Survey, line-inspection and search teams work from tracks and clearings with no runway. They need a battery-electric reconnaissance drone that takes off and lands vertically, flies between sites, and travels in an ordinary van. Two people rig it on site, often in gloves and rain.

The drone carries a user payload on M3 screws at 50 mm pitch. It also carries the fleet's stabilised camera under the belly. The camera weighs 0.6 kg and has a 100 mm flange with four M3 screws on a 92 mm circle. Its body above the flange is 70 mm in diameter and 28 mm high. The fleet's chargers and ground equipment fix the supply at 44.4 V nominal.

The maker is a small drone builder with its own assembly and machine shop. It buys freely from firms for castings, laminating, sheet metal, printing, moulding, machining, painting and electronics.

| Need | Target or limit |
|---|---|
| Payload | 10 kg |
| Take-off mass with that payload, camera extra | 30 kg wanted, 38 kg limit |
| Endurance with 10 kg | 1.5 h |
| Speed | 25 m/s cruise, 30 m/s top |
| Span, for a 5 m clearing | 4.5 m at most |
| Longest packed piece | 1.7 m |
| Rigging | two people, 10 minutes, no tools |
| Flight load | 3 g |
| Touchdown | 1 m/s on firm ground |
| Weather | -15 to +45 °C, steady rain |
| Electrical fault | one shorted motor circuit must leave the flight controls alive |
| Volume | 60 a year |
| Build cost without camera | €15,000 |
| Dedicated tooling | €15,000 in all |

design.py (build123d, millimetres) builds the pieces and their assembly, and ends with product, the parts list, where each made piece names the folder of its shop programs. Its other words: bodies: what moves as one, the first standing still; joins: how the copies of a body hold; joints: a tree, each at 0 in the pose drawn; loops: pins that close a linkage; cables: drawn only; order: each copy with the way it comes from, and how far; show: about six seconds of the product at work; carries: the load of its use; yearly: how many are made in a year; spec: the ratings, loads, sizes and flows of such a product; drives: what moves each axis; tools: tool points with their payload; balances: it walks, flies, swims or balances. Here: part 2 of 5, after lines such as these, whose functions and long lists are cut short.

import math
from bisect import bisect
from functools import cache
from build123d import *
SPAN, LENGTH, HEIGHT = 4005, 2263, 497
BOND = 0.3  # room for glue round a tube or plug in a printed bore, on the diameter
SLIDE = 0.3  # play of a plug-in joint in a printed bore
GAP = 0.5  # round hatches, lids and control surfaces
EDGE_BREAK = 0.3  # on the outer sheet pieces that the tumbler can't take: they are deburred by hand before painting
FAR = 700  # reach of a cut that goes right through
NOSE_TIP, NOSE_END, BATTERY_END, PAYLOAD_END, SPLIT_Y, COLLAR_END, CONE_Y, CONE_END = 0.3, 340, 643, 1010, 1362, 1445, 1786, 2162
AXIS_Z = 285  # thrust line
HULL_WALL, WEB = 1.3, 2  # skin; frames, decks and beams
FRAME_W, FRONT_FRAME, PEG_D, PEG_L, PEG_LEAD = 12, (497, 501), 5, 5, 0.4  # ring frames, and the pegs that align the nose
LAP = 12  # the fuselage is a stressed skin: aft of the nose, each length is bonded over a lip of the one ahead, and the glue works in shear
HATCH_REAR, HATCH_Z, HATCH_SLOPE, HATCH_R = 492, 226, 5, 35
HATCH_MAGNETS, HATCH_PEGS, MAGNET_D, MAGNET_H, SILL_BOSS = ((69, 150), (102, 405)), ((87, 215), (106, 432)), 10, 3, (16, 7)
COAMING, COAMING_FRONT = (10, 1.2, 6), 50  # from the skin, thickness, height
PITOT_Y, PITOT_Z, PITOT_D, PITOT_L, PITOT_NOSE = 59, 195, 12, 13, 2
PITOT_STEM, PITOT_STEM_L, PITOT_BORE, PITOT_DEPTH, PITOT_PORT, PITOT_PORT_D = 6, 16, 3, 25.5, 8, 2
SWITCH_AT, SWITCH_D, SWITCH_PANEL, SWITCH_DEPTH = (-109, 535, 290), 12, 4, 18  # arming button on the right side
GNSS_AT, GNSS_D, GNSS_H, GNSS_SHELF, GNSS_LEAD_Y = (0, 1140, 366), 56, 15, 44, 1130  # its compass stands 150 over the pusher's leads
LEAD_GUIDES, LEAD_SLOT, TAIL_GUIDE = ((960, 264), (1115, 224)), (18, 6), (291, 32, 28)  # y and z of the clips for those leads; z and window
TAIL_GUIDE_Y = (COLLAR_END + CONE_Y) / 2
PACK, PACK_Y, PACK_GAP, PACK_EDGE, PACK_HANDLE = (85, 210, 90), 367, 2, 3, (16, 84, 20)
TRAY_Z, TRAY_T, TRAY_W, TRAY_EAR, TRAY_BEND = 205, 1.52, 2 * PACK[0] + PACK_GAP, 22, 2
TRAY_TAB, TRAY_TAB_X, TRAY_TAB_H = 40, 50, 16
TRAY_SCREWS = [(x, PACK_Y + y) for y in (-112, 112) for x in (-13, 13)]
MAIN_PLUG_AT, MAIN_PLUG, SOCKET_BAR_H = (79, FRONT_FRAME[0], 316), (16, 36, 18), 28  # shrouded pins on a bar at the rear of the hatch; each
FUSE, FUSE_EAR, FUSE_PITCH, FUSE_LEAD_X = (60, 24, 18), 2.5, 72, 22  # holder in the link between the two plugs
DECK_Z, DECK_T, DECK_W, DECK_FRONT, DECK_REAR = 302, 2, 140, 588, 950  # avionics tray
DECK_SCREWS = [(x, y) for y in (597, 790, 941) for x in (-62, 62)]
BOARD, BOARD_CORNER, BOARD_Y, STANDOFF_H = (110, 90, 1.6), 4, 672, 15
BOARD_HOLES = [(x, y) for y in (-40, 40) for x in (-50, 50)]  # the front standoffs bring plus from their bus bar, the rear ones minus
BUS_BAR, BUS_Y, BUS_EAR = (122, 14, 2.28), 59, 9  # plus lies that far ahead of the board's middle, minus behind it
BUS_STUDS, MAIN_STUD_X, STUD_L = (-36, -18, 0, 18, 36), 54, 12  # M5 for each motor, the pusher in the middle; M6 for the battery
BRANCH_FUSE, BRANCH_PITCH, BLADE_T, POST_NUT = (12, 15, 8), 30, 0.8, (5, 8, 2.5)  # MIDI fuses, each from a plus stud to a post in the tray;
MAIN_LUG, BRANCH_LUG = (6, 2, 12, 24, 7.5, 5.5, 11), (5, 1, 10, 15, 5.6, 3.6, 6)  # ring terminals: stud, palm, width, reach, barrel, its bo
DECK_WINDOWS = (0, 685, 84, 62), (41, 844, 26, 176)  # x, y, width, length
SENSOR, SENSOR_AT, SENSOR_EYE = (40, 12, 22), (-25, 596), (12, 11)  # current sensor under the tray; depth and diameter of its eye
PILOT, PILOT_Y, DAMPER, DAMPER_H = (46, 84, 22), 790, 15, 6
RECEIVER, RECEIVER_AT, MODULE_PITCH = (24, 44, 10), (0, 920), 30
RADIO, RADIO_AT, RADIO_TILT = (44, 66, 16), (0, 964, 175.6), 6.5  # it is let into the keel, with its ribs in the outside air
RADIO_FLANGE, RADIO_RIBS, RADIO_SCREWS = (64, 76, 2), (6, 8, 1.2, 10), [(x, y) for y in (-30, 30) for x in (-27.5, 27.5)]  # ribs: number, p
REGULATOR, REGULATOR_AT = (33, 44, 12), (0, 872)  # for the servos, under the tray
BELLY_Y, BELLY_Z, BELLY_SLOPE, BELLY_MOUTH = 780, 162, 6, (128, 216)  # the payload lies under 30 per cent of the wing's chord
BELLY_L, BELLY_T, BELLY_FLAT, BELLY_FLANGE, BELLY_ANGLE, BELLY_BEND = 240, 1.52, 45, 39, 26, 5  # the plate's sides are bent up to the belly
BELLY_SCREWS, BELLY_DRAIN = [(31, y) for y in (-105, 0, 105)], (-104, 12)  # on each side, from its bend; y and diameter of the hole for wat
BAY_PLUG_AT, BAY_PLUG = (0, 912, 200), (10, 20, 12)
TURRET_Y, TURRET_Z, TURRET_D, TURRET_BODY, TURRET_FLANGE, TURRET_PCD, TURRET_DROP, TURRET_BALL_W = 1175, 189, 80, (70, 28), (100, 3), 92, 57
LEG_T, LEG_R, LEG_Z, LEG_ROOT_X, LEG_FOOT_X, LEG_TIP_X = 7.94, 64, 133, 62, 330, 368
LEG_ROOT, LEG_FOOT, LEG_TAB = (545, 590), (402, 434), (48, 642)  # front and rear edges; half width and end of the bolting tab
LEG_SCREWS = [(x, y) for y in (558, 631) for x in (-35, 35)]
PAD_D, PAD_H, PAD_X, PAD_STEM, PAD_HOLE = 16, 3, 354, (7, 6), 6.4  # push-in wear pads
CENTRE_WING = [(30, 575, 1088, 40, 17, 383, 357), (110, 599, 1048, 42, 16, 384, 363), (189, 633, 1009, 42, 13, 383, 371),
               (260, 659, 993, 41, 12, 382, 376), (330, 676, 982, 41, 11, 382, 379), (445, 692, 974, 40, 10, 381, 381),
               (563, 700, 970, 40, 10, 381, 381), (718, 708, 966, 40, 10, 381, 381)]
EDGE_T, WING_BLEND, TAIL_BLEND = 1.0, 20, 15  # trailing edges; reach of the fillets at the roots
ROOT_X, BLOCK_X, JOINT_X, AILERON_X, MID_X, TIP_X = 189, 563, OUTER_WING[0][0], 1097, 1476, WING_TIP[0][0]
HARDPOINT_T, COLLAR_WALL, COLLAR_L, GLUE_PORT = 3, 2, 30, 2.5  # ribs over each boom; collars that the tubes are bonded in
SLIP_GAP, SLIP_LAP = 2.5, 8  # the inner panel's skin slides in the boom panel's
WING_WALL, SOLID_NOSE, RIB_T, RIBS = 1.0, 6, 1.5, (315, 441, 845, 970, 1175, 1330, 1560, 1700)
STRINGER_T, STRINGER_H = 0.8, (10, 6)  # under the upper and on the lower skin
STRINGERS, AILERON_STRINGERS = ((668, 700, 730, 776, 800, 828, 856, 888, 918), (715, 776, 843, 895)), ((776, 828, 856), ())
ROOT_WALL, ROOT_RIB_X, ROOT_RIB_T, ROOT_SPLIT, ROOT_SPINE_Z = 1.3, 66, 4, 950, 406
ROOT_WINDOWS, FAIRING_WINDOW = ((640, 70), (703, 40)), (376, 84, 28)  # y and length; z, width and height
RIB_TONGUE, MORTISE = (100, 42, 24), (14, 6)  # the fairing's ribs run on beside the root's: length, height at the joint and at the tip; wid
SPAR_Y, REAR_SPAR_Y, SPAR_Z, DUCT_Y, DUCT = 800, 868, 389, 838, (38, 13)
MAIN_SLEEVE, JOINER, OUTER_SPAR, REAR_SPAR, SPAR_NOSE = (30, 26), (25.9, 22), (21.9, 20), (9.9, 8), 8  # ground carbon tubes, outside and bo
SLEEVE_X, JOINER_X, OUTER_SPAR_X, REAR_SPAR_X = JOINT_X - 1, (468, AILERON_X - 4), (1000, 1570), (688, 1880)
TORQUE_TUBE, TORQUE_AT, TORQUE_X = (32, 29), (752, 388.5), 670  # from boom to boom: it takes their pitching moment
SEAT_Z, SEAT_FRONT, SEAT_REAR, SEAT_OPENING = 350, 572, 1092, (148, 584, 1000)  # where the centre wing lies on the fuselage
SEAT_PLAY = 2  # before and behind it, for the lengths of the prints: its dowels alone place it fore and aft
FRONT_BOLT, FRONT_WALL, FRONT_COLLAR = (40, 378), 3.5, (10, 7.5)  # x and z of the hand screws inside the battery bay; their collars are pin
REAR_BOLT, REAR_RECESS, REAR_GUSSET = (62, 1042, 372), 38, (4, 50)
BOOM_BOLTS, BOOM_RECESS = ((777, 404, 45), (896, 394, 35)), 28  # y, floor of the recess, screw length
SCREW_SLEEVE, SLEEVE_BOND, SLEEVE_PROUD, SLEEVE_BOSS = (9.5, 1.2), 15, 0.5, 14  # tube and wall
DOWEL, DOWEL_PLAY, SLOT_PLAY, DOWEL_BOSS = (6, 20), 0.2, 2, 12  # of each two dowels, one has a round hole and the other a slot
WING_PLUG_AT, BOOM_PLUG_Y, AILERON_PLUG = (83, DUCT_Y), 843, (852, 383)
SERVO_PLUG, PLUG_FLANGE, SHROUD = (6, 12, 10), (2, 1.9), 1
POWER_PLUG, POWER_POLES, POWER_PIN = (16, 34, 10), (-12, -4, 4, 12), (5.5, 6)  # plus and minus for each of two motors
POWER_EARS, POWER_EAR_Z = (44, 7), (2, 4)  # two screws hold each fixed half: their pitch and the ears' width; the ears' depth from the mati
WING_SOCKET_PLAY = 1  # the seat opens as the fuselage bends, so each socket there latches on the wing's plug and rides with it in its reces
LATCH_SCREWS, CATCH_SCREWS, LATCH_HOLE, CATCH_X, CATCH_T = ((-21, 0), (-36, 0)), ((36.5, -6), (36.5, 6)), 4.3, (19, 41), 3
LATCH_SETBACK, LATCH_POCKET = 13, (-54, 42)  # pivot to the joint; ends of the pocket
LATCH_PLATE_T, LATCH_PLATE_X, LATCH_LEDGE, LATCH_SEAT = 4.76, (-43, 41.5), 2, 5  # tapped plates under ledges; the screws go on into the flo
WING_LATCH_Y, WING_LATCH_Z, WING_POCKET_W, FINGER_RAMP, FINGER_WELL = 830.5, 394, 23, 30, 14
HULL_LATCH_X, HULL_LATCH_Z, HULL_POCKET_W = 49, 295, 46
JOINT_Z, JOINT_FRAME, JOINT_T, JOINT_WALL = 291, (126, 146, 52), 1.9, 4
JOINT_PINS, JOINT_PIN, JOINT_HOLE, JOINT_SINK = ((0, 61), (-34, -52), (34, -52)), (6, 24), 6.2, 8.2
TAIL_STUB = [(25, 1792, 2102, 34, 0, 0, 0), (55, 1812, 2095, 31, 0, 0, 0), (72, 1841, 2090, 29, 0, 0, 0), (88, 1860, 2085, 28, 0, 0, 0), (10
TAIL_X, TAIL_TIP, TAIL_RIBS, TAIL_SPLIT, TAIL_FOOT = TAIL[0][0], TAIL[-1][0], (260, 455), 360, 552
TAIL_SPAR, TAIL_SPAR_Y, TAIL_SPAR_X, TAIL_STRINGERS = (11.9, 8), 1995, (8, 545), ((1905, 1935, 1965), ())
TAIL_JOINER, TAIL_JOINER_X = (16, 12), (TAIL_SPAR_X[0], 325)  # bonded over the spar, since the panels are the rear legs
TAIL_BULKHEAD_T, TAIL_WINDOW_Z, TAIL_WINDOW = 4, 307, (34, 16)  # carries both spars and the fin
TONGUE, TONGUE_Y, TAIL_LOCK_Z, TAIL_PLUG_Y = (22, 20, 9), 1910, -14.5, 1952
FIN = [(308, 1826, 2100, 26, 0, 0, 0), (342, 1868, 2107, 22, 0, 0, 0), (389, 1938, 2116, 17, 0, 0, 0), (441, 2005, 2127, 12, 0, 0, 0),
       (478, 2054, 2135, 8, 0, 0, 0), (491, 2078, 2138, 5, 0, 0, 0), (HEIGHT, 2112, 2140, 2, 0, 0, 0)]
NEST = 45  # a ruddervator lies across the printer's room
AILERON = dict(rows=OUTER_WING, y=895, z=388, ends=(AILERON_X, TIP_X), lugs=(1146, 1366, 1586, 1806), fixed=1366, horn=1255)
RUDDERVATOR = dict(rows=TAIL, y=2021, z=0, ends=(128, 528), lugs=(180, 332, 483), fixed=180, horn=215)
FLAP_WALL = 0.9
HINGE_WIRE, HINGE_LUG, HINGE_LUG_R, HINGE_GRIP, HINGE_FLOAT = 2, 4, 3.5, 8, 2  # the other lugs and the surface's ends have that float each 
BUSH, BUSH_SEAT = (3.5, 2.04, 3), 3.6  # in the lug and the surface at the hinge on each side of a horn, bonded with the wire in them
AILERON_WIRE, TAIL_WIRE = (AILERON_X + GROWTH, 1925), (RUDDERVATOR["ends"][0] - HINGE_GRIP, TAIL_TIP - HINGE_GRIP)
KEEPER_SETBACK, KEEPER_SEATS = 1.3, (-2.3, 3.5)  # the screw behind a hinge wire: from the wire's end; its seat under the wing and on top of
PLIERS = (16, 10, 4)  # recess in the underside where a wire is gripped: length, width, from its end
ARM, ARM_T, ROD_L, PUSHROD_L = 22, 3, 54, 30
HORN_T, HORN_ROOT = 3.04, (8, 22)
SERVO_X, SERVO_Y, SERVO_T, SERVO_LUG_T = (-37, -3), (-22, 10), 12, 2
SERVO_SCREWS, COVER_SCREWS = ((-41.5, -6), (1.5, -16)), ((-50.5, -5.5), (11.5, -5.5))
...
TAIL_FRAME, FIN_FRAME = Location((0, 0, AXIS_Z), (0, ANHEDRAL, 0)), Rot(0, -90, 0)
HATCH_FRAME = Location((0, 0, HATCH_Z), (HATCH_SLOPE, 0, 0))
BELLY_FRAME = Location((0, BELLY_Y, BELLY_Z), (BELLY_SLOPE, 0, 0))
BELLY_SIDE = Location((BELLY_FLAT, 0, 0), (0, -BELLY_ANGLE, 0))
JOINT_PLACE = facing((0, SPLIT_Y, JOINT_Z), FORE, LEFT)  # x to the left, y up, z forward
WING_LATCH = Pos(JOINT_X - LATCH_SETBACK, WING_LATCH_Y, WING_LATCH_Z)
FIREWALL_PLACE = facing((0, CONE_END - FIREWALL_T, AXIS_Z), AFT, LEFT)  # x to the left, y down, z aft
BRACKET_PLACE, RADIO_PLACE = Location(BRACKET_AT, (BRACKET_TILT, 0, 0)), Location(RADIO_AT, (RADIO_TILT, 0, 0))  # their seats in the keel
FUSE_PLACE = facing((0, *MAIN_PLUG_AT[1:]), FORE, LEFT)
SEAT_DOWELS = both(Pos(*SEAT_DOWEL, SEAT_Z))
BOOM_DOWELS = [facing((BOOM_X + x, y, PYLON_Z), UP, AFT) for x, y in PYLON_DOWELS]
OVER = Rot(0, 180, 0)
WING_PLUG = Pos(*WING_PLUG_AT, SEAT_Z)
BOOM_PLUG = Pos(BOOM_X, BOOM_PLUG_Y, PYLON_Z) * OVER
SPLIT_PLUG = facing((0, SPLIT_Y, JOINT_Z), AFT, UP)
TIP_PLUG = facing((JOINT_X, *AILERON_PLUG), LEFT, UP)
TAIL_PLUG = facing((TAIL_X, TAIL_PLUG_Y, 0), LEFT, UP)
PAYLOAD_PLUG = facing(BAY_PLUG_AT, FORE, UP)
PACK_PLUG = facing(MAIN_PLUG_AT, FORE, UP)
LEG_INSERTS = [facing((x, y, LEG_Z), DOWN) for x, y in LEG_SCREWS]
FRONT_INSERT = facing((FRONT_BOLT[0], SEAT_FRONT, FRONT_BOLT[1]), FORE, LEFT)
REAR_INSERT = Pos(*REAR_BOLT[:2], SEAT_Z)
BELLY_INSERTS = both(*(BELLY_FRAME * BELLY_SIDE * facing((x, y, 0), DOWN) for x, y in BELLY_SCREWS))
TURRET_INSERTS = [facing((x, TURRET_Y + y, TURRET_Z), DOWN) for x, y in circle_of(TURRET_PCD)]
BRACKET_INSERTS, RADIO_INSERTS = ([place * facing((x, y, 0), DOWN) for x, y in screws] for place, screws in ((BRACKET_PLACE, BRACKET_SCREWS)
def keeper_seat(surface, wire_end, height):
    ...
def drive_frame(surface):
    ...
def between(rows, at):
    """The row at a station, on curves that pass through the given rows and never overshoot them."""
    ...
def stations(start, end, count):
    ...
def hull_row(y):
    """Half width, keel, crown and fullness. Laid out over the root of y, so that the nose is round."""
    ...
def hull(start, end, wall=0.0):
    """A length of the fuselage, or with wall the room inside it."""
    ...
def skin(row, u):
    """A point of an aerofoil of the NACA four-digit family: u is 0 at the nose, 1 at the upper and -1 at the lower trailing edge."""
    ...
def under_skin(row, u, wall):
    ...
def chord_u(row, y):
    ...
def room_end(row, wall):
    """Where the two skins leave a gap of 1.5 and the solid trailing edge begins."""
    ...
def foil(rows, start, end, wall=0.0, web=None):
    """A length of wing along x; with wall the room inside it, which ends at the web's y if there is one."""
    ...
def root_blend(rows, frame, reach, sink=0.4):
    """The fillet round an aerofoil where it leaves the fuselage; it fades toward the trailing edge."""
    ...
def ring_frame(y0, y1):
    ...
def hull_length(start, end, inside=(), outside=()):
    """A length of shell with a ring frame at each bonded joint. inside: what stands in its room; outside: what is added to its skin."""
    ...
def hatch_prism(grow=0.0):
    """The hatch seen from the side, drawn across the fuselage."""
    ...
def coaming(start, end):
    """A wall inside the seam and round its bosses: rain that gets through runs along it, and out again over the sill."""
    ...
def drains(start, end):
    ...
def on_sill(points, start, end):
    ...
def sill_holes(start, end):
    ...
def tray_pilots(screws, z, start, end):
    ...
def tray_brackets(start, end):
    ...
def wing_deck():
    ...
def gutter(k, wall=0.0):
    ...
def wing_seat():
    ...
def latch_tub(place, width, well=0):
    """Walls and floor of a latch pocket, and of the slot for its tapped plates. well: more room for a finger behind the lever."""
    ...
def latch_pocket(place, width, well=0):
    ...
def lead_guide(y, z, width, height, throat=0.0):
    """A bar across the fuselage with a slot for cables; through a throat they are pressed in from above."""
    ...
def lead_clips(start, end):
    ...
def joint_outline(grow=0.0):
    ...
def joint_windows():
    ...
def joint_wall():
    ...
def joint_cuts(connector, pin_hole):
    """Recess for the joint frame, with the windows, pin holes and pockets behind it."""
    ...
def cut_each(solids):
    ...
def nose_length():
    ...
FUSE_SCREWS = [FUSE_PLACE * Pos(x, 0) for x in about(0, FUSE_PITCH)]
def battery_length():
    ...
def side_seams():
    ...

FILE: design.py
def make_battery_bay_shell():
    with BuildPart() as shell:
        add(battery_length())
        add(hatch_prism(), mode=CUT)
        add(coaming(NOSE_END, HATCH_REAR + 2 * WEB))
        cut_each([*wing_seat(), side_seams(), gutter(0)])
        add(pad(0, (LEG_SCREWS[0][1] + LEG_SCREWS[-1][1]) / 2, (LEG_Z + 3, LEG_Z + 20), 2 * LEG_TAB[0] - 12, 56, 8), mode=CUT)  # the leg pad is cored out
        add(sill_holes(NOSE_END, HATCH_REAR) + [insert_hole(place, 5) for place in LEG_INSERTS], mode=CUT)
        add(tray_pilots(TRAY_SCREWS, TRAY_Z, NOSE_END, BATTERY_END) + tray_pilots(DECK_SCREWS, DECK_Z, NOSE_END, BATTERY_END), mode=CUT)
        add([*sides(plug_pocket(PACK_PLUG, MAIN_PLUG, -1), FUSE_PLACE * bore((FUSE_LEAD_X, 0, 0), DOWN, 10, 8)), *(pilot_hole(place, 2.9, 9) for place in FUSE_SCREWS)], mode=CUT)
        add(drains(NOSE_END, BATTERY_END), mode=CUT)
        add(sides(slot_bore(FRONT_INSERT * Pos(0, 0, SEAT_PLAY + FRONT_WALL) * OVER, FRONT_COLLAR[0] + SLIDE, FRONT_WALL + 1, GAP)), mode=CUT)
        with Locations(facing(Vector(SWITCH_AT) - Vector(8, 0, 0), RIGHT)):
            CounterBoreHole((SWITCH_D + SLIDE) / 2, SWITCH_D / 2 + 4, 8, depth=14)
    return shell.part


def belly_trough(rise, grow):
    """All that lies under the payload plate's seat, lifted by rise and longer and wider by grow."""
    edge = (BELLY_SIDE * Pos(BELLY_FLANGE + grow, 0)).position
    half = [(BELLY_FLAT, rise), (edge.X, edge.Z + rise), (edge.X + 4 * BELLY_T, edge.Z + rise - 8 * BELLY_T), (edge.X, -30)]
    with BuildPart() as trough:
        with BuildSketch(Plane.XZ) as section:
            Polygon(*[(side * x, z) for side in (1, -1) for x, z in half[::side]], align=None)
            fillet(section.vertices().sort_by_distance((0, 0, 0))[:2], BELLY_BEND)
        extrude(amount=BELLY_L / 2 + grow, both=True)
    return BELLY_FRAME * trough.part


def make_payload_bay_shell():
    x, y, z = BAY_PLUG_AT
    inside = [wing_deck(), *tray_brackets(BATTERY_END, PAYLOAD_END), *sides(power_boss(WING_PLUG * OVER)), *lead_clips(BATTERY_END, PAYLOAD_END),
              *(dowel_boss(place * Rot(180, 0, 0)) for place in SEAT_DOWELS), belly_trough(3, 3), *(place * rod((0, 0, 0), DOWN, 11, 9) for place in BELLY_INSERTS),
              plug_boss(PAYLOAD_PLUG * Pos(0, 0, -1), BAY_PLUG, -1), block(about(x, BAY_PLUG[1]), (y, y + 2 * WEB), (0, z)), *keel_tub(RADIO_PLACE, RADIO_FLANGE, RADIO_INSERTS)]
    with BuildPart() as shell:
        add(hull_length(BATTERY_END, PAYLOAD_END, inside))
        add([*wing_seat(), belly_trough(0, GAP), BELLY_FRAME * pad(0, 0, (-1, 24), *BELLY_MOUTH, 10)], mode=CUT)
        add([insert_hole(place, 4) for place in BELLY_INSERTS] + tray_pilots(DECK_SCREWS, DECK_Z, BATTERY_END, PAYLOAD_END), mode=CUT)
        add([plug_pocket(PAYLOAD_PLUG, BAY_PLUG, -1), *map(dowel_seat, SEAT_DOWELS)], mode=CUT)
        add([*sides(*power_recess(WING_PLUG * OVER, WING_SOCKET_PLAY)), *keel_hatch(RADIO_PLACE, RADIO_FLANGE, (RADIO[0] + 2 * GAP, RADIO[1] + 2 * GAP), RADIO_INSERTS)], mode=CUT)
    return shell.part


def make_camera_bay_shell():
    ring = lambda height: rod((0, TURRET_Y, TURRET_Z), UP, TURRET_FLANGE[0] + 4, height)
    gusset = Face(Wire.make_polygon([(-8, 0, 0), (40, 0, 0), (40, 0, -REAR_GUSSET[1]), (30, 0, -REAR_GUSSET[1]), (-8, 0, -11)]))
    inside = [wing_deck(), gutter(1, WEB), *sides(REAR_INSERT * rod((0, 0, 0), DOWN, 16, 11), REAR_INSERT * Pos(0, -REAR_GUSSET[0] / 2) * Solid.extrude(gusset, (0, REAR_GUSSET[0], 0))),
              block(y=about(REAR_BOLT[1], REAR_GUSSET[0]), z=(SEAT_Z - 11, SEAT_Z)), *joint_wall(), power_boss(SPLIT_PLUG * OVER),
              block(y=about(GNSS_AT[1], GNSS_SHELF), z=(GNSS_AT[2] - WEB, GNSS_AT[2])), ring(8.5), *lead_clips(PAYLOAD_END, SPLIT_Y)]
    with BuildPart() as core:  # of the turret's seat, between its inserts
        add(rod((0, TURRET_Y, TURRET_Z + 2.5), UP, TURRET_FLANGE[0], 20))
        add([place * rod((0, 0, 0), DOWN, 10, 8.5) for place in TURRET_INSERTS], mode=CUT)
    with BuildPart() as shell:
        add(hull_length(PAYLOAD_END, SPLIT_Y, inside, [ring(30)]))
        add([wing_seat()[0], gutter(1), *joint_cuts(SPLIT_PLUG * OVER, JOINT_PIN[0] + 2 * SLIDE), *sides(*flanged_hole(REAR_INSERT))], mode=CUT)
        add(core.part, mode=CUT)
        add([bore((0, TURRET_Y, TURRET_Z), UP, TURRET_BODY[0] + 2 * GAP, 30), rod((0, GNSS_LEAD_Y, GNSS_AT[2] + 1), DOWN, 12, 2 * WEB)], mode=CUT)
        add([insert_hole(place, 3) for place in TURRET_INSERTS], mode=CUT)
    return shell.part


def make_joint_collar():
    pin_bosses = [JOINT_PLACE * rod((x, z, 0), DOWN, JOINT_PIN[0] + 7, JOINT_PIN[1] / 2 + WEB) for x, z in JOINT_PINS]
    with BuildPart() as shell:
        add(hull_length(SPLIT_Y, COLLAR_END, [*joint_wall(), *pin_bosses, power_boss(SPLIT_PLUG)]))
        add(joint_cuts(SPLIT_PLUG, JOINT_PIN[0] + BOND), mode=CUT)
    return shell.part


def make_tail_boom():
    with BuildPart() as shell:
        add(hull_length(COLLAR_END, CONE_Y, [ring_frame(*about(TAIL_GUIDE_Y, WEB)), lead_guide(TAIL_GUIDE_Y, *TAIL_GUIDE)]))
    return shell.part


def make_tail_cone():
    """The end of the fuselage, with the fin and the stubs that the tail panels plug into."""
    length, width, thick = TONGUE
    on_stubs = lambda *solids: sides(*(TAIL_FRAME * solid for solid in solids))
    with BuildPart() as room:
        add(hull(CONE_Y, CONE_END - FIREWALL_T - 4, HULL_WALL))
        add(FIN_FRAME * foil(FIN, FIN[0][0] + 8, FIN[-3][0] - 8, WING_WALL))
        add(on_stubs(foil(TAIL_STUB, TAIL_STUB[0][0] + 6, TAIL_X - WEB, HULL_WALL)))
        add(on_stubs(rod((-3, TAIL_SPAR_Y, 0), LEFT, TAIL_JOINER[0] + 5, TAIL_X + 3), plug_boss(TAIL_PLUG, SERVO_PLUG, -1),
                     block((TAIL_X - length - 3, TAIL_X), about(TONGUE_Y, width + 5), (-30, thick / 2 + 3))), mode=CUT)
        add([block(y=about(TAIL_SPAR_Y, TAIL_BULKHEAD_T)), *keel_tub(BRACKET_PLACE, BRACKET, BRACKET_INSERTS)], mode=CUT)
        with BuildSketch(Plane.XZ.offset(-TAIL_SPAR_Y)):
            with Locations((0, TAIL_WINDOW_Z)):
                SlotOverall(*TAIL_WINDOW)
        extrude(amount=TAIL_BULKHEAD_T, both=True)
    with BuildPart() as cone:
        add(hull(CONE_Y, CONE_END))
        add(FIN_FRAME * foil(FIN, FIN[0][0], HEIGHT))
        add(on_stubs(foil(TAIL_STUB, TAIL_STUB[0][0], TAIL_X)))
        add(root_blend(FIN, FIN_FRAME, TAIL_BLEND))
        add(sides(root_blend(TAIL_STUB, TAIL_FRAME, TAIL_BLEND)))
        add(on_stubs(rod((TAIL_X - length / 2, TONGUE_Y, TAIL_LOCK_Z), UP, 14, 8)))
        add(room.part, mode=CUT)
        add(on_stubs(bore((TAIL_X, TAIL_SPAR_Y, 0), RIGHT, TAIL_JOINER[0] + SLIDE, TAIL_X - TAIL_JOINER_X[0] + 1), plug_pocket(TAIL_PLUG, SERVO_PLUG, -1),
                     block((TAIL_X - length - GAP, TAIL_X + 1), about(TONGUE_Y, width + SLIDE), (-thick / 2, thick / 2 + SLIDE)),
                     rod((TAIL_X - length / 2, TONGUE_Y, 0), DOWN, COARSE[4], 20)), mode=CUT)
        add(bore((0, CONE_END, AXIS_Z), FORE, FIREWALL_D + SLIDE, FIREWALL_T), mode=CUT)
        add(rod((0, CONE_END, AXIS_Z), FORE, FIREWALL_D - 4, 2 * FIREWALL_T), mode=CUT)
        add(keel_hatch(BRACKET_PLACE, BRACKET, BRACKET_MOUTH, BRACKET_INSERTS), mode=CUT)
        with Locations(*[place * Pos(0, 0, 4) for place in FIREWALL_SEATS]):
            CounterBoreHole(CLEARANCE[3] / 2, BUTTON_HEADS[3][0] / 2 + 0.2, 4, depth=8)
    return cone.part


FIREWALL_SEATS = [FIREWALL_PLACE * Rot(0, 0, angle) * facing((0, FIREWALL_D / 2 + 2.6, FIREWALL_T / 2), AFT) for angle in FIREWALL_SCREWS]


def hatch_length(length, start, end):
    """It stands on its magnets, with an open seam all round."""
    with BuildPart() as hatch:
        add(length)
        add(hatch_prism(-GAP), mode=Mode.INTERSECT)
        with Locations(*on_sill(HATCH_MAGNETS, start, end)):
            Cylinder((MAGNET_D + BOND) / 2, 2 * MAGNET_H, mode=CUT)
        with Locations(*[place * Pos(0, 0, 2 * GAP) for place in on_sill(HATCH_PEGS, start, end)]):
            Cone(PEG_D / 4, PEG_D / 2, PEG_L + 2 * GAP, align=UNDER_TOP)
        add(HATCH_FRAME * block(about(0, 2 * (hull_row(NOSE_END)[0] - COAMING[0] + 1)), about(NOSE_END, 2 * FRAME_W), (0, COAMING[2] + 1)), mode=CUT)  # its frames clear the coaming
    return hatch.part


def make_hatch_front():
    return hatch_length(nose_length(), NOSE_TIP, NOSE_END)


def make_hatch_rear():
    return hatch_length(battery_length(), NOSE_END, HATCH_REAR)


def make_joint_frame():
    with BuildPart() as frame:
        with BuildSketch():
            add(joint_outline())
            RectangleRounded(sum(POWER_EARS) + 1, POWER_PLUG[0] + 1, 3, mode=CUT)
        extrude(amount=JOINT_T)
        add(joint_windows(), mode=CUT)
        with Locations(*[facing((x, z, 0), DOWN) for x, z in JOINT_PINS]):
            CounterSinkHole(JOINT_HOLE / 2, JOINT_SINK / 2, counter_sink_angle=90)
    return frame.part


def latch_plate(start, end, width, screws):
    with BuildPart() as plate:
        with BuildSketch():
            with Locations(((start + end) / 2, 0)):
                RectangleRounded(end - start, width + 2 * LATCH_LEDGE, 1)
            with Locations(*screws):  # M4
                Circle(2, mode=CUT)
        extrude(amount=-LATCH_PLATE_T)
    return plate.part


# The plates slide in from the joint. In the wing they butt on each other and in the fuselage on the joint frames, so a latch's pull is closed through metal
def make_hull_latch_plate():
    return latch_plate(LATCH_PLATE_X[0], LATCH_SETBACK - JOINT_T, HULL_POCKET_W, LATCH_SCREWS)


def make_hull_catch_backing():
    return latch_plate(LATCH_SETBACK + JOINT_T, LATCH_PLATE_X[1], HULL_POCKET_W, CATCH_SCREWS)


def make_wing_latch_plate():
    return latch_plate(LATCH_PLATE_X[0], LATCH_SETBACK, WING_POCKET_W, LATCH_SCREWS)


def make_wing_catch_backing():
    return latch_plate(LATCH_SETBACK, LATCH_PLATE_X[1], WING_POCKET_W, CATCH_SCREWS)


FIREWALL_PHASES = [circle_of(2 * PHASE_HOLE_R, 1, k * PHASE_STEP - 90)[0] for k in (-1, 0, 1)]


def make_firewall():
    with BuildPart() as wall:
        Cylinder(FIREWALL_D / 2, FIREWALL_T, align=ON_BASE)
        chamfer(wall.edges().filter_by(GeomType.CIRCLE), GAP)
        with Locations((0, 0, FIREWALL_T)):
            CounterBoreHole(FIREWALL_BORE / 2, FIREWALL_POCKET / 2, FIREWALL_T - FIREWALL_WEB)
        with Locations(*[facing((x, y, 0), DOWN) for x, y in circle_of(PUSH["pcd"])]):
            CounterSinkHole(CLEARANCE[4] / 2, FLUSH_HEAD / 2, counter_sink_angle=90)
        with Locations(*FIREWALL_PHASES):
            Hole(PHASE_HOLE / 2)
        for angle in FIREWALL_SCREWS:  # M3
            add(Rot(0, 0, angle) * rod((0, FIREWALL_D / 2 + 1, FIREWALL_T / 2), FORE, 3, FIREWALL_TAP + 1), mode=CUT)
    return wall.part


def controller_holes(pitch, *plugs):
    """For a controller's two screws, and for its connectors: y and size."""
    with BuildSketch() as holes:
        with GridLocations(1, pitch, 1, 2):
            Circle(CLEARANCE[3] / 2)
        for y, size in plugs:
            with Locations((0, y)):
                RectangleRounded(size[1] + 2, size[0] + 2, 1)
    return holes.sketch


def make_controller_bracket():
    """It carries the pusher's controller below it. With its four screws out it hangs on its leads, and both plugs are in the open."""
    with BuildPart() as bracket:
        with BuildSketch():
            RectangleRounded(*BRACKET[:2], 4)
            with Locations(*BRACKET_SCREWS):
                Circle(COARSE[3] / 2, mode=CUT)
            add(controller_holes(PUSH_ESC_PITCH, *zip(PUSH_ESC_PLUGS, (ESC_PLUG, PHASE_PLUG))), mode=CUT)
        extrude(amount=BRACKET[2])
    return bracket.part


def make_pitot_head():
    with BuildPart() as head:
        with BuildSketch(Plane.XZ) as half:
            Polygon((0, -PITOT_L), (PITOT_D / 2, -PITOT_L), (PITOT_D / 2, 0), (PITOT_STEM / 2, 0), (PITOT_STEM / 2, PITOT_STEM_L - 0.5),
                    (PITOT_STEM / 2 - 0.5, PITOT_STEM_L), (0, PITOT_STEM_L), align=None)
            chamfer(half.vertices().group_by(Axis.Y)[0].sort_by(Axis.X)[-1], PITOT_NOSE)
        revolve(axis=Axis.Z)
        add(rod((0, 0, PITOT_STEM_L), DOWN, PITOT_BORE, PITOT_DEPTH), mode=CUT)
        add(rod((0, 0, -PITOT_PORT), FORE, PITOT_PORT_D, PITOT_D), mode=CUT)
    return head.part


def make_battery_tray():
    end, bend = PACK[1] / 2 + GAP, TRAY_BEND + TRAY_T
    with BuildPart() as tray:
        with BuildSketch():
            Rectangle(TRAY_W, 2 * (end - TRAY_BEND))
            RectangleRounded(2 * TRAY_EAR, 2 * (TRAY_SCREWS[-1][1] - PACK_Y + 6), 4)
            with Locations(*[(x, y - PACK_Y) for x, y in TRAY_SCREWS]):
                Circle(COARSE[2.9] / 2, mode=CUT)
            with GridLocations(72, 64, 2, 3):
                RectangleRounded(48, 44, 8, mode=CUT)
        extrude(amount=TRAY_T)
        with BuildSketch(Plane.YZ.offset(TRAY_TAB_X - TRAY_TAB / 2)):  # end stops, bent up
            with Locations((end - TRAY_BEND, bend)):
                Circle(bend)
                Circle(TRAY_BEND, mode=CUT)
                Rectangle(bend, bend, align=(Align.MIN, Align.MAX), mode=Mode.INTERSECT)
            with Locations((end, bend)):
                Rectangle(TRAY_T, TRAY_TAB_H - bend, align=Align.MIN)
            mirror(about=Plane.YZ)
        stops = extrude(amount=TRAY_TAB, mode=Mode.PRIVATE)
        add(sides(*stops.solids()))
    return tray.part


def make_avionics_tray():
    with BuildPart() as tray:
        with BuildSketch():
            with Locations((0, (DECK_FRONT + DECK_REAR) / 2)):
                RectangleRounded(DECK_W, DECK_REAR - DECK_FRONT, 4)
            with Locations(*DECK_SCREWS):
                Circle(COARSE[2.9] / 2, mode=CUT)
            with Locations(*STANDOFFS, *MODULE_SCREWS, *SENSOR_SCREWS):
                Circle(CLEARANCE[3] / 2, mode=CUT)
            with Locations(*FUSE_POSTS):
                Circle(CLEARANCE[5] / 2, mode=CUT)
            for x, y, width, length in DECK_WINDOWS:  # for leads and air
                with Locations(*[(at, y) for at in sorted({x, -x})]):
                    RectangleRounded(width, length, 8, mode=CUT)
        extrude(amount=DECK_T)
    return tray.part


STANDOFFS = [(x, BOARD_Y + y) for x, y in BOARD_HOLES]

MODULE_SCREWS = [(x, y + way * MODULE_PITCH / 2) for x, y in (RECEIVER_AT, REGULATOR_AT) for way in (-1, 1)]
FUSE_POSTS = [(x, BOARD_Y - BUS_Y + BRANCH_PITCH) for x in BUS_STUDS]
SENSOR_SCREWS = [(x, SENSOR_AT[1]) for x in about(SENSOR_AT[0], MODULE_PITCH)]


def make_bus_bar():
    """Six clinch studs take the battery and the five motors; two ears carry the power board and feed it."""
    ear_x, ear_y = BOARD_HOLES[-1][0], BUS_Y - BOARD_HOLES[-1][1]
    with BuildPart() as bar:
        with BuildSketch():
            RectangleRounded(*BUS_BAR[:2], 4)
            with Locations((0, ear_y / 2)), GridLocations(2 * ear_x, 1, 2, 1):
                SlotCenterToCenter(ear_y, BUS_EAR, rotation=90)
            with Locations((-ear_x, ear_y), (ear_x, ear_y)):
                Circle(CLEARANCE[3] / 2, mode=CUT)
            with Locations(*[(x, 0) for x in BUS_STUDS]):
                Circle(BRANCH_LUG[0] / 2, mode=CUT)
            with Locations((MAIN_STUD_X, 0)):
                Circle(MAIN_LUG[0] / 2, mode=CUT)
        extrude(amount=BUS_BAR[2])
    return bar.part


BELLY_SETBACK = BELLY_BEND * math.tan(math.radians(BELLY_ANGLE / 2))


def make_payload_plate(deburred=True):
    flat = BELLY_FLAT - BELLY_SETBACK
    with BuildPart() as plate:
        with BuildSketch():
            Rectangle(flat, BELLY_L, align=(Align.MIN, Align.CENTER))
        extrude(amount=-BELLY_T)
        with BuildSketch(Plane.YZ.offset(flat)):
            Rectangle(BELLY_L, BELLY_T, align=(Align.CENTER, Align.MAX))
        revolve(axis=Axis((flat, 0, BELLY_BEND), FORE), revolution_arc=BELLY_ANGLE)
        with BuildSketch(Plane(BELLY_SIDE)) as side:
            with Locations((BELLY_SETBACK, 0)):
                Rectangle(BELLY_FLANGE - BELLY_SETBACK, BELLY_L, align=(Align.MIN, Align.CENTER))
            fillet(side.vertices().group_by(Axis.X)[-1], 4)
            with Locations(*BELLY_SCREWS):
                Circle(COARSE[4] / 2, mode=CUT)
        extrude(amount=-BELLY_T)
        mirror(about=Plane.YZ)
        with GridLocations(50, 50, 2, 5):  # M3 on a 50 grid for the buyer's payload
            Hole(CLEARANCE[3] / 2)
        with Locations((0, BELLY_DRAIN[0])):
            Hole(BELLY_DRAIN[1] / 2)
        if deburred:
            open_holes = plate.edges().filter_by(lambda edge: edge.is_closed and abs(edge.center().X) < BELLY_FLAT)
            chamfer([*cut_edges(plate.part, BELLY_T), *open_holes], EDGE_BREAK)
    return plate.part


def make_damper():
    with BuildPart() as damper:
        with BuildSketch():
            RectangleRounded(DAMPER, DAMPER, 2)
        extrude(amount=DAMPER_H)
    return damper.part


def make_power_board():
    with BuildPart() as board:
        with BuildSketch():
            RectangleRounded(*BOARD[:2], BOARD_CORNER)
            with Locations(*BOARD_HOLES):
                Circle(1.6, mode=CUT)
        extrude(amount=BOARD[2])
    return board.part


# ======== Landing gear ========

LEG_SLOPE = math.atan2(LEG_Z - LEG_T - PAD_H, LEG_FOOT_X - LEG_ROOT_X)
LEG_SETBACK = (LEG_R + LEG_T) * math.tan(LEG_SLOPE / 2), LEG_R * math.tan(LEG_SLOPE / 2)  # corner to tangent, outside and inside a bend
LEG_FLAT = LEG_ROOT_X - LEG_SETBACK[1]
LEG_RUN = (LEG_FOOT_X - LEG_ROOT_X) / math.cos(LEG_SLOPE) - sum(LEG_SETBACK)
LEG_SOLE = LEG_TIP_X - LEG_FOOT_X - LEG_SETBACK[0]


def leaf_section(place, edges, deburred):
    """Across the bow, between its front and rear edges; place lies on its underside."""
    with BuildSketch(Plane(place * Plane.YZ.location)) as section:
        with Locations((edges[0], 0)):
            Rectangle(run(edges), LEG_T, align=Align.MIN)
        if deburred:
            chamfer(section.vertices(), EDGE_BREAK)
    return section.sketch


def make_landing_bow(deburred=True):
    """Both front legs: one spring leaf, bolted across the belly. The right leg is"""
    root_z, foot_x, angle = LEG_Z - LEG_T, LEG_FOOT_X + LEG_SETBACK[0], math.degrees(LEG_SLOPE)
    slope = Location((LEG_ROOT_X, 0, root_z), (0, angle, 0))
    with BuildPart() as bow:
        with BuildSketch(Plane.XY.offset(root_z)):
            Polygon((0, LEG_ROOT[0]), (LEG_FLAT, LEG_ROOT[0]), (LEG_FLAT, LEG_ROOT[1]), (LEG_TAB[0] - 3, LEG_ROOT[1]), (LEG_TAB[0] - 3, LEG_TAB[1]), (0, LEG_TAB[1]), align=None)
            with Locations(*LEG_SCREWS):
                Circle(COARSE[5] / 2, mode=CUT)
            with Locations((0, LEG_ROOT[1] + 22)):
                RectangleRounded(44, 40, 10, mode=CUT)
        extrude(amount=LEG_T)
        with BuildSketch(Plane.XY.offset(PAD_H)) as sole:
            with Locations((foot_x, LEG_FOOT[0])):
                Rectangle(LEG_SOLE, LEG_FOOT[1] - LEG_FOOT[0], align=Align.MIN)
            fillet(sole.vertices().group_by(Axis.X)[-1], 14)
            with Locations((PAD_X, sum(LEG_FOOT) / 2)):
                Circle(PAD_HOLE / 2, mode=CUT)
        extrude(amount=LEG_T)
        if deburred:  # but for the ends where the leaf runs on
            chamfer(cut_edges(bow.part, LEG_T).filter_by(lambda edge: all(abs(edge.center().X - x) > GAP for x in (0, LEG_FLAT, foot_x))), EDGE_BREAK)
        loft([leaf_section(slope * Pos(LEG_SETBACK[1] + along, 0), edges, deburred) for along, edges in ((0, LEG_ROOT), (LEG_RUN, LEG_FOOT))], ruled=True)
        for x, edges, z, centre in ((LEG_FLAT, LEG_ROOT, root_z, root_z - LEG_R), (foot_x, LEG_FOOT, PAD_H, PAD_H + LEG_T + LEG_R)):  # the two bends
            revolve(leaf_section(Pos(x, 0, z), edges, deburred), Axis((x, 0, centre), AFT), angle)
        mirror(about=Plane.YZ)
    return bow.part


# ======== Control surfaces and their servo bays ========

def nose_radius(surface, x):
    row = between(surface["rows"], x)
    return (skin(row, chord_u(row, surface["y"])) - skin(row, -chord_u(row, surface["y"]))).Z / 2


def web_y(surface, x):
    return surface["y"] - nose_radius(surface, x) - 2 * GAP - 1.5


def flap_body(surface, start, end, wall=0.0):
    """The aerofoil aft of the hinge line, with a round nose about it."""
    sections = []
    for x in (start, end):
        row = between(surface["rows"], x)
        steps = stations(chord_u(row, surface["y"]), room_end(row, wall) if wall else 1, 5)
        upper, lower = ([under_skin(row, side * u, wall) for u in steps] for side in (1, -1))
        nose = Vector(x, surface["y"] - nose_radius(surface, x) + wall, surface["z"])
        sections.append(Wire([Edge.make_spline(upper), Edge.make_line(upper[-1], lower[-1]), Edge.make_spline(lower[::-1]), Edge.make_three_point_arc(lower[0], nose, upper[0])]))
    return Solid.make_loft(sections, ruled=True)


def cove(surface):
    """What the fixed part gives up for the surface, less the hinge lugs."""
    (start, end), y, z = surface["ends"], surface["y"], surface["z"]
    with BuildPart() as room:
        for x in (start, end):
            radius = nose_radius(surface, x) + 2 * GAP
            with BuildSketch(Plane.YZ.offset(x)):
                with Locations((y, z)):
                    Circle(radius)
                with Locations((y - 0.55 * radius, z)):
                    Rectangle(100, 50, align=(Align.MIN, Align.CENTER))
        loft(ruled=True)
        for x in surface["lugs"]:
            with BuildSketch(Plane.YZ.offset(x)):
                with Locations((y - 8, z)):
                    SlotCenterToCenter(16, 2 * HINGE_LUG_R)
            extrude(amount=HINGE_LUG / 2, both=True, mode=CUT)
    return room.part


def on_hinge(surface, x, way=RIGHT):
    return facing((x, surface["y"], surface["z"]), way)


def bushed(surface):
    return surface["lugs"][:2]


def lug_holes(surface):
    """A bush's seat, or a funnel for the wire, which is fed from the tip."""
    return [on_hinge(surface, x + HINGE_LUG / 2) * bore((0, 0, 0), UP, *((BUSH_SEAT, HINGE_LUG, 0.3) if x in bushed(surface) else (HINGE_WIRE + SLIDE, HINGE_LUG, 1)))
            for x in surface["lugs"]]


def lug_slot(surface, x):
    return about(x, HINGE_LUG + 2 * (SLIDE if x == surface["fixed"] else HINGE_FLOAT))


def bush_places(surface):
    """In the two lugs, then in the surface beside them."""
    return [on_hinge(surface, x) for x in (*(x + BUSH[2] / 2 for x in bushed(surface)), *(lug_slot(surface, x)[0] for x in bushed(surface)))]


def hinge_bore(surface, d, start, end):
    return rod((start, surface["y"], surface["z"]), LEFT, d, end - start)


def flap(surface, start, end):
    """A hollow length of control surface, with a rib at each end and hinge, a block round each hinge, and solid at the horn."""
    y, z, horn = surface["y"], surface["z"], surface["horn"] + ARM_T / 2
    lugs = [x for x in surface["lugs"] if start < x < end]
    knuckles = [(a - BUSH[2] - 1, b + BUSH[2]) for a, b in (lug_slot(surface, x) for x in lugs)]
    with BuildPart() as room:
        add(flap_body(surface, start + WEB, end - WEB, FLAP_WALL))
        cut_each([*(block(about(x, WEB)) for x in lugs), *(block(x, (0, y + HINGE_LUG_R + 2.5)) for x in knuckles), block(about(horn, HORN_T + 6))])
    with BuildPart() as piece:
        add(flap_body(surface, start, end))
        add(room.part, mode=CUT)
        add(hinge_bore(surface, HINGE_WIRE + SLIDE, start - 1, end + 1), mode=CUT)
        add([block(lug_slot(surface, x), (0, y + HINGE_LUG_R + 1)) for x in lugs], mode=CUT)
        for x in (start + WEB, horn + HORN_T / 2 + 3, *(b for _, b in knuckles), *(lug_slot(surface, x)[0] for x in lugs if x not in bushed(surface)), end):
            if start < x <= end:  # funnels for the wire
                add(on_hinge(surface, x) * bore((0, 0, 0), UP, HINGE_WIRE + SLIDE, WEB, 1), mode=CUT)
        for x in lugs:
            if x in bushed(surface):
                add(on_hinge(surface, lug_slot(surface, x)[0]) * bore((0, 0, 0), UP, BUSH_SEAT, BUSH[2], 0.3), mode=CUT)
        for x in (start + WEB / 2, *lugs, end - WEB / 2):  # the powder runs out through each rib
            add(rod((x - WEB, y + 9, z - 0.5 * bool(z)), LEFT, 4.5, 2 * WEB), mode=CUT)
        if start < horn < end:
            add(block(about(horn, HORN_T + BOND), (y + HORN_ROOT[0] - BOND, y + HORN_ROOT[1] + BOND), (z - ARM, z)), mode=CUT)
    return piece.part


def servo_bosses(surface):
    """The cover's frame, and a cradle: two walls from skin to skin, and between them two rails that the servo is screwed against."""
    across, (front, rear) = about(COVER_AT[0], COVER[0] + 4), about(COVER_AT[1], SERVO_WINDOW[1] + 2 * WEB)
    rails = (SERVO_SCREWS[0][0] - 3.5, SERVO_X[0] + SERVO_SEAT), (SERVO_X[1] - SERVO_SEAT, SERVO_SCREWS[1][0] + 3.5)
    solids = [pad(*COVER_AT, (-ARM, COVER_Z + WEB), COVER[0] + 4, COVER[1] + 4, 5),
              *(block(across, about(y, WEB), (-ARM, ARM)) for y in (front, rear)), *(block(x, (front, rear), (SERVO_T / 2, 2 * ARM)) for x in rails),
              *(rod((x, y, COVER_Z), UP, 6, 8) for x, y in COVER_SCREWS), *(rod((x, y, SERVO_LUG_T / 2), UP, 6.5, ARM) for x, y in SERVO_SCREWS)]
    return [drive_frame(surface) * solid for solid in solids]


def servo_bay(surface):
    solids = [pad(*COVER_AT, (-ARM, COVER_Z), COVER[0] + 2 * GAP, COVER[1] + 2 * GAP, 4), pad(*COVER_AT, (COVER_Z - 1, COVER_Z + WEB + 1), *SERVO_WINDOW, 2),
              block(about(sum(SERVO_X) / 2, run(SERVO_X) + 2 * GAP), about(sum(SERVO_Y) / 2, run(SERVO_Y) + 2 * GAP), (0, SERVO_T / 2)),
              rod((SERVO_X[1], 0, 0), LEFT, SERVO_T - 1, 2 * ARM_T + 2),
              *(pilot_hole(facing((x, y, COVER_Z), DOWN), 2.2, 6.5) for x, y in COVER_SCREWS),
              *(pilot_hole(facing((x, y, SERVO_LUG_T / 2), DOWN), 2.2, 6) for x, y in SERVO_SCREWS)]
    return [drive_frame(surface) * solid for solid in solids]


def make_servo_cover():
    with BuildPart() as cover:
        with BuildSketch(Plane.XZ):
            with Locations(COVER_AT):
                RectangleRounded(*COVER, 3.5)
            with Locations(*COVER_SCREWS):
                Circle(COARSE[2.2] / 2, mode=CUT)
            with Locations((ARM_T / 2, 0)):
                RectangleRounded(ARM_T + 2, 21, 1, mode=CUT)
        extrude(amount=COVER_T / 2, both=True)
    return cover.part


def make_control_horn():
    """From the hinge line: its eye lies square below it."""
    front, rear = HORN_ROOT
    with BuildPart() as horn:
        with BuildSketch(Plane.XZ):
            Polygon((front, 0), (front, -9), (-3.5, 3.5 - ARM), (3.5, -3.5 - ARM), (rear, -9), (rear, 0), align=None)
            with Locations((0, -ARM)):
                Circle(3.5 * math.sqrt(2))
                Circle(1.5, mode=CUT)  # M3
        extrude(amount=HORN_T / 2, both=True)
    return horn.part


def hinge_wire(length):
    with BuildPart() as wire:
        Cylinder(HINGE_WIRE / 2, length, align=ON_BASE)
        chamfer(wire.edges().filter_by(GeomType.CIRCLE), GAP)
    return wire.part


KEEPERS = keeper_seat(AILERON, AILERON_WIRE[1], KEEPER_SEATS[0]), keeper_seat(RUDDERVATOR, TAIL_WIRE[1], KEEPER_SEATS[1])


def pliers_recess(surface, wire_end, wall=0.0):
    length, width, setback = PLIERS
    return pad(wire_end - setback - length / 2, surface["y"], (surface["z"] - 20, surface["z"] + HINGE_WIRE + wall), length + 2 * wall, width + 2 * wall, 2 + wall)


def keeper_holes(surface, seat, wire_end):
    """With this screw out, pliers in the recess work the hinge wire out at the tip, and the surface comes off."""
    return [pilot_hole(seat, 2.2, 7), seat * rod((0, 0, 0), UP, TAPPING_HEADS[2.2][0] + 2 * GAP, 6), pliers_recess(surface, wire_end)]


def make_aileron_hinge_wire():
    return hinge_wire(run(AILERON_WIRE))


def make_tail_hinge_wire():
    return hinge_wire(run(TAIL_WIRE))


@cache
def make_left_inner_aileron():
    with BuildPart() as half:
        add(flap(AILERON, AILERON_X + HINGE_FLOAT, MID_X))
        add(rod((MID_X - 1, AILERON["y"] + 18, AILERON["z"] - 1.5), LEFT, 3, 3))  # peg that aligns the outer half
    return half.part


@cache
def make_left_outer_aileron():
    with BuildPart() as half:
        add(flap(AILERON, MID_X, TIP_X - HINGE_FLOAT))
        add(rod((MID_X - 1, AILERON["y"] + 18, AILERON["z"] - 1.5), LEFT, 3 + SLIDE, WEB + 2), mode=CUT)
    return half.part


@cache
def make_left_ruddervator():
    start, end = RUDDERVATOR["ends"]
    with BuildPart() as nested:
        add(Rot(0, 0, NEST) * flap(RUDDERVATOR, start + HINGE_FLOAT, end - HINGE_FLOAT))
    return nested.part


# ======== Wing ========

def spar_bore(y, tube, start, end, z=SPAR_Z):
    """From its inboard mouth."""
    return facing((start, y, z), LEFT, AFT) * bore((0, 0, 0), UP, tube[0] + BOND, end - start)


def duct(start, end, y=DUCT_Y, z=SPAR_Z, size=DUCT):
    """The way for the cables between the spars."""
    with BuildPart() as way:
        with BuildSketch(Plane.YZ.offset(start)):
            with Locations((y, z)):
                SlotOverall(*size)
        extrude(amount=end - start)
    return way.part


def rib_windows(rows, ribs, aft=True):
    """Lightening holes in the nose and the tail of each rib."""
    holes = []
    for x in ribs:
        row = between(rows, x)
        for y in ((row[1] + 0.08 * (row[2] - row[1])), *([REAR_SPAR_Y + 28] if aft else [])):
            upper, lower = skin(row, chord_u(row, y)), skin(row, -chord_u(row, y))
            holes.append(rod((upper + lower) / 2 - Vector(WEB + 1, 0, 0), LEFT, 0.6 * (upper - lower).Z - 2, 2 * WEB + 2))
    return holes


def stringers(rows, ribs, ys):
    """Blades along the inside of the skins, from rib to rib."""
    blades = []
    for side, places, most in zip((1, -1), ys, STRINGER_H):
        for y in places:
            edge = []
            for row in (between(rows, x) for x in ribs):
                if row[1] + 12 < y < row[2] - 30:
                    near, far = (skin(row, way * chord_u(row, y)).Z for way in (side, -side))
                    edge.append(Vector(row[0], y - STRINGER_T / 2, near - side * min(most, abs(near - far) / 3)))
            if len(edge) > 1:
                outside = [point + Vector(0, 0, 40 * side) for point in (edge[-1], edge[0])]
                blades.append(Solid.extrude(Face(Wire.make_polygon(edge + outside)), (0, STRINGER_T, 0)))
    return blades


def wing_length(rows, start, end, inside=(), outside=(), web=None, ribs=RIBS, blades=STRINGERS):
    """A length of wing skin with a rib at each end and ribs between. inside: what stands in its room; outside: what is added to its skin."""
    with BuildPart() as room:
        add(foil(rows, start + WEB, end - WEB, WING_WALL, web))
        add(stringers(rows, ribs_of(start, end, ribs), blades), mode=CUT)
        cut_each([*(block(about(x, RIB_T)) for x in ribs if start < x < end), *inside])
    with BuildPart() as panel:
        add(foil(rows, start, end))
        for solid in outside:
            add(solid)
        add(room.part, mode=CUT)
    return panel.part


def ribs_of(start, end, ribs=RIBS):
    return [start, *(x for x in ribs if start < x < end), end]


CENTRE_TUBES = ((SPAR_Y, SPAR_Z), MAIN_SLEEVE), (TORQUE_AT, TORQUE_TUBE)


def collar(at, tube, start, end):
    return rod((start, *at), LEFT, tube[0] + BOND + 2 * COLLAR_WALL, end - start)


def collars(x):
    return [collar(at, tube, *about(x, COLLAR_L)) for at, tube in CENTRE_TUBES]


def glue_port(x, at, wall=0.0):
    """From below: the glue is pumped into a collar once its tube is in place."""
    return rod((x, *at), DOWN, GLUE_PORT + 2 * wall, 24)


def centre_bores(start, end):
    return [spar_bore(SPAR_Y, MAIN_SLEEVE, start, end + 1), spar_bore(TORQUE_AT[0], TORQUE_TUBE, start, min(end, TORQUE_X + WEB) + 1, TORQUE_AT[1])]


ROOT_RIB = ROOT_RIB_X - ROOT_RIB_T, ROOT_RIB_X
FAIRING_RIB = ROOT_RIB[0] - BOND / 2 - ROOT_RIB_T, ROOT_RIB[0] - BOND / 2
MORTISE_X = ROOT_RIB_X - MORTISE[0], ROOT_RIB_X


@cache
def wing_root():
    """The top of the fuselage between the wing's edges, blended into the first length of each side."""
    x, y, floor = REAR_BOLT
    inner, tip = CENTRE_WING[0][0], ROOT_SPLIT - RIB_TONGUE[0]
    with BuildPart() as room:
        add(hull(SEAT_FRONT + FRONT_WALL, SEAT_REAR - WEB, ROOT_WALL))
        add(block(z=(0, SEAT_Z + ROOT_WALL)), mode=CUT)
        add(sides(foil(CENTRE_WING, ROOT_RIB_X - 3, ROOT_X - WEB, ROOT_WALL)))
        add(sides(*stringers(CENTRE_WING, stations(ROOT_RIB_X - WEB, ROOT_X, 3), (STRINGERS[0], ()))), mode=CUT)
        cut_each([block(y=(ROOT_SPLIT, ROOT_SPLIT + WEB)), block(about(0, WEB), (0, ROOT_SPLIT - LAP - WEB), (ROOT_SPINE_Z, FAR)),
                  *sides(block(ROOT_RIB, (0, ROOT_SPLIT)), block(FAIRING_RIB, (ROOT_SPLIT, y)), block((ROOT_RIB[0], FAR), (ROOT_SPLIT - WEB, ROOT_SPLIT)),
                         *(block(MORTISE_X, (start, start + MORTISE[1]), (low, FAR)) for start, low in ((tip + WEB, SEAT_Z + 16), (ROOT_SPLIT - MORTISE[1], 0)))),
                  *sides(rod((x, y, floor - WEB), UP, REAR_RECESS + 3, 60), rod((x, y, floor), DOWN, SLEEVE_BOSS, 30),
                         FRONT_INSERT * rod((0, 0, 0), DOWN, 16, 12.5), power_boss(WING_PLUG), dowel_boss(SEAT_DOWELS[0]), *collars(ROOT_RIB_X - WEB))])
    with BuildPart() as root:
        add(hull(SEAT_FRONT, SEAT_REAR))
        add(block(z=(0, SEAT_Z)), mode=CUT)
        add(sides(foil(CENTRE_WING, inner, ROOT_X)))
        add(sides(root_blend(CENTRE_WING, Location(), WING_BLEND)))
        add(room.part, mode=CUT)
        cut_each(centre_bores(-ROOT_X, ROOT_X) + sides(duct(ROOT_X - 2 * WEB, ROOT_X + 1), *rib_windows(CENTRE_WING, [ROOT_X])))
        add(sides(*(duct(ROOT_RIB[0] - 1, ROOT_RIB_X + 1, at, SPAR_Z - 12, (length, 26)) for at, length in ROOT_WINDOWS)), mode=CUT)
        add([*sides(*(glue_port(ROOT_RIB_X - 10, at) for at, _ in CENTRE_TUBES)), *dowel_holes(*SEAT_DOWELS)], mode=CUT)
        add([pad(0, (front + rear) / 2, (SEAT_Z - 1, SEAT_Z + WEB), width, rear - front, 12)
             for width, front, rear in ((2 * ROOT_RIB_X - 14, SEAT_FRONT + 20, ROOT_SPLIT - 12), (84, ROOT_SPLIT + 12, SEAT_REAR - 14))], mode=CUT)
        cut_each(sides(*flanged_hole(FRONT_INSERT, 11), *power_pocket(WING_PLUG), rod((x, y, floor), UP, REAR_RECESS, 60), *sleeve_hole(REAR_INSERT, floor - SEAT_Z)))
    return root.part


def rib_tongue(play=0.0):
    """It narrows from below, and goes in along the slope of the skin."""
    (length, deep, shallow), heel = RIB_TONGUE, SEAT_Z + WEB + 1
    top, tip = heel + deep, ROOT_SPLIT - length
    outline = [(ROOT_SPLIT + 1, heel - play), (ROOT_SPLIT, heel - play), (tip - play, top - shallow - play), (tip - play, top + play), (ROOT_SPLIT + 1, top + play)]
    return Solid.extrude(Face(Wire.make_polygon([(FAIRING_RIB[0] - play, y, z) for y, z in outline])), (ROOT_RIB_T + 2 * play, 0, 0))


def make_wing_root():
    with BuildPart() as root:
        add(wing_root())
        add(block(y=(ROOT_SPLIT, LENGTH)), mode=CUT)
        add(sides(rib_tongue(BOND / 2)), mode=CUT)
    return root.part


def make_wing_root_fairing():
    """The rear wing screws pull on its ribs. These are bonded along the root's, and its skin under the root's, both in shear; the butt is left dry."""
    z, width, height = FAIRING_WINDOW
    with BuildPart() as lip:
        add(hull(ROOT_SPLIT - LAP, ROOT_SPLIT + 1, ROOT_WALL + BOND / 2))
        add(hull(ROOT_SPLIT - LAP - 1, ROOT_SPLIT + WEB, 2 * ROOT_WALL + BOND / 2), mode=CUT)
        add(block(about(0, 2 * MORTISE_X[0] - 2), z=(SEAT_Z, FAR)), mode=Mode.INTERSECT)
    with BuildPart() as fairing:
        add(wing_root())
        add(block(y=(0, ROOT_SPLIT)), mode=CUT)
        add([lip.part, *sides(rib_tongue())])
        with BuildSketch(Plane.XZ.offset(-ROOT_SPLIT)):
            with Locations((0, z)):
                SlotOverall(width, height)
        extrude(amount=2 * WEB, both=True, mode=CUT)
    return fairing.part


@cache
def make_left_inner_panel():
    """The centre wing is carried by these: their leading edges are solid. Each is bonded to the root, and slides on the tubes."""
    end = BLOCK_X - SLIP_GAP
    edge = [(x, between(CENTRE_WING, x)[1] + SOLID_NOSE, 0) for x in stations(ROOT_X, end, 10)]
    nose = Solid.extrude(Face(Wire.make_polygon([*edge, (end, 0, 0), (ROOT_X, 0, 0)])), (0, 0, FAR))
    with BuildPart() as lap:
        add(foil(CENTRE_WING, end - 1, end + SLIP_LAP, WING_WALL + SLIDE))
        add(foil(CENTRE_WING, end, end + SLIP_LAP + 1, 2 * WING_WALL + SLIDE), mode=CUT)
    with BuildPart() as panel:
        add(wing_length(CENTRE_WING, ROOT_X, end, [nose]))
        add(lap.part)
        add([*centre_bores(ROOT_X, end + SLIP_LAP), duct(ROOT_X - 1, end + 1), *rib_windows(CENTRE_WING, ribs_of(ROOT_X, end))], mode=CUT)
    return panel.part


def pylon(z, grow=0.0):
    return pad(0, sum(PYLON_Y) / 2, z, PYLON_W + 2 * grow, PYLON_Y[1] - PYLON_Y[0], PYLON_W / 2 - 1)


HARDPOINT_DRAINS = (719, 384), (776, 394), (878, 386), (920, 385)  # the powder runs out between the ribs


@cache
def make_left_boom_panel():
    """The end of the centre wing: the boom's hardpoint, the latch, and a slot that takes the rear spar whatever its distance from the joiner."""
    ribs, lead_z, rib_x = about(BOOM_X, PYLON_W - HARDPOINT_T - 1), AILERON_PLUG[1], BLOCK_X + SLIP_LAP
    slot, depth = facing((JOINT_X, REAR_SPAR_Y, SPAR_Z), RIGHT, AFT), JOINT_X - REAR_SPAR_X[0] + 1
    inside = [*latch_tub(WING_LATCH, WING_POCKET_W, FINGER_WELL), power_boss(BOOM_PLUG * OVER), plug_boss(TIP_PLUG, SERVO_PLUG, -1),
              *(block(about(x, HARDPOINT_T)) for x in ribs), *collars(BOOM_X), collar(*CENTRE_TUBES[0], JOINT_X - COLLAR_L / 2, JOINT_X),
              slot_bore(slot, REAR_SPAR[0] + 2 * COLLAR_WALL, depth - WEB), *map(dowel_boss, BOOM_DOWELS), *(glue_port(BOOM_X, at, WEB) for at, _ in CENTRE_TUBES),
              *(solid for y, floor, _ in BOOM_BOLTS for solid in (rod((BOOM_X, y, PYLON_Z), UP, SLEEVE_BOSS, 50), rod((BOOM_X, y, floor - WEB), UP, BOOM_RECESS + 3, 20)))]
    with BuildPart() as panel:
        add(wing_length(CENTRE_WING, BLOCK_X, JOINT_X, [block((0, rib_x + WEB)), *inside], [Pos(BOOM_X, 0, 0) * pylon((PYLON_Z, PYLON_Z + 16))]))
        add(foil(CENTRE_WING, BLOCK_X - 1, rib_x, WING_WALL), mode=CUT)
        add([*centre_bores(rib_x, JOINT_X), duct(rib_x - 1, rib_x + 2 * WEB), *rib_windows(CENTRE_WING, [rib_x])], mode=CUT)
        add([duct(*about(ribs[0], HARDPOINT_T + 2), BOOM_PLUG_Y + 2, SPAR_Z - 2, (DUCT[0] + 2, DUCT[1] - 1)), duct(*about(ribs[1], HARDPOINT_T + 2), AILERON_PLUG[0], lead_z, (11, 7)),
             *(rod((x - WEB, y, z), LEFT, 6, 2 * WEB) for x in ribs for y, z in HARDPOINT_DRAINS)], mode=CUT)
        cut_each([*latch_pocket(WING_LATCH, WING_POCKET_W, FINGER_WELL), *power_pocket(BOOM_PLUG * OVER, POWER_PLUG[2] + STRINGER_H[1]), plug_pocket(TIP_PLUG, SERVO_PLUG, -1),
                  slot_bore(slot, REAR_SPAR[0] + DOWEL_PLAY, depth), *dowel_holes(*BOOM_DOWELS), *(glue_port(BOOM_X, at) for at, _ in CENTRE_TUBES),
                  bore((JOINT_X, SPAR_Y, SPAR_Z), RIGHT, MAIN_SLEEVE[0] + BOND, WEB)])
        for y, floor, _ in BOOM_BOLTS:
            cut_each([rod((BOOM_X, y, floor), UP, BOOM_RECESS, 20), *sleeve_hole(Pos(BOOM_X, y, PYLON_Z), floor - PYLON_Z)])
    return panel.part


def screw_sleeve(length):
    return make_tube((SCREW_SLEEVE[0], SCREW_SLEEVE[0] - 2 * SCREW_SLEEVE[1]), length + SLEEVE_PROUD)


def make_front_boom_sleeve():
    return screw_sleeve(BOOM_BOLTS[0][1] - PYLON_Z)


def make_rear_boom_sleeve():
    return screw_sleeve(BOOM_BOLTS[1][1] - PYLON_Z)


def make_wing_screw_sleeve():
    return screw_sleeve(REAR_BOLT[2] - SEAT_Z)


def finger_ramp(wall):
    """The latch pocket runs out to the skin."""
    end = LATCH_POCKET[1] - 3
    side = Wire.make_polygon([(end, 0, 7 - wall), (end + FINGER_RAMP + 10, 0, 15 - wall), (end + FINGER_RAMP + 10, 0, 30), (end, 0, 30)])
    return WING_LATCH * Pos(0, -WING_POCKET_W / 2 + 2.5 - wall, 0) * Solid.extrude(Face(side), (0, WING_POCKET_W - 5 + 2 * wall, 0))
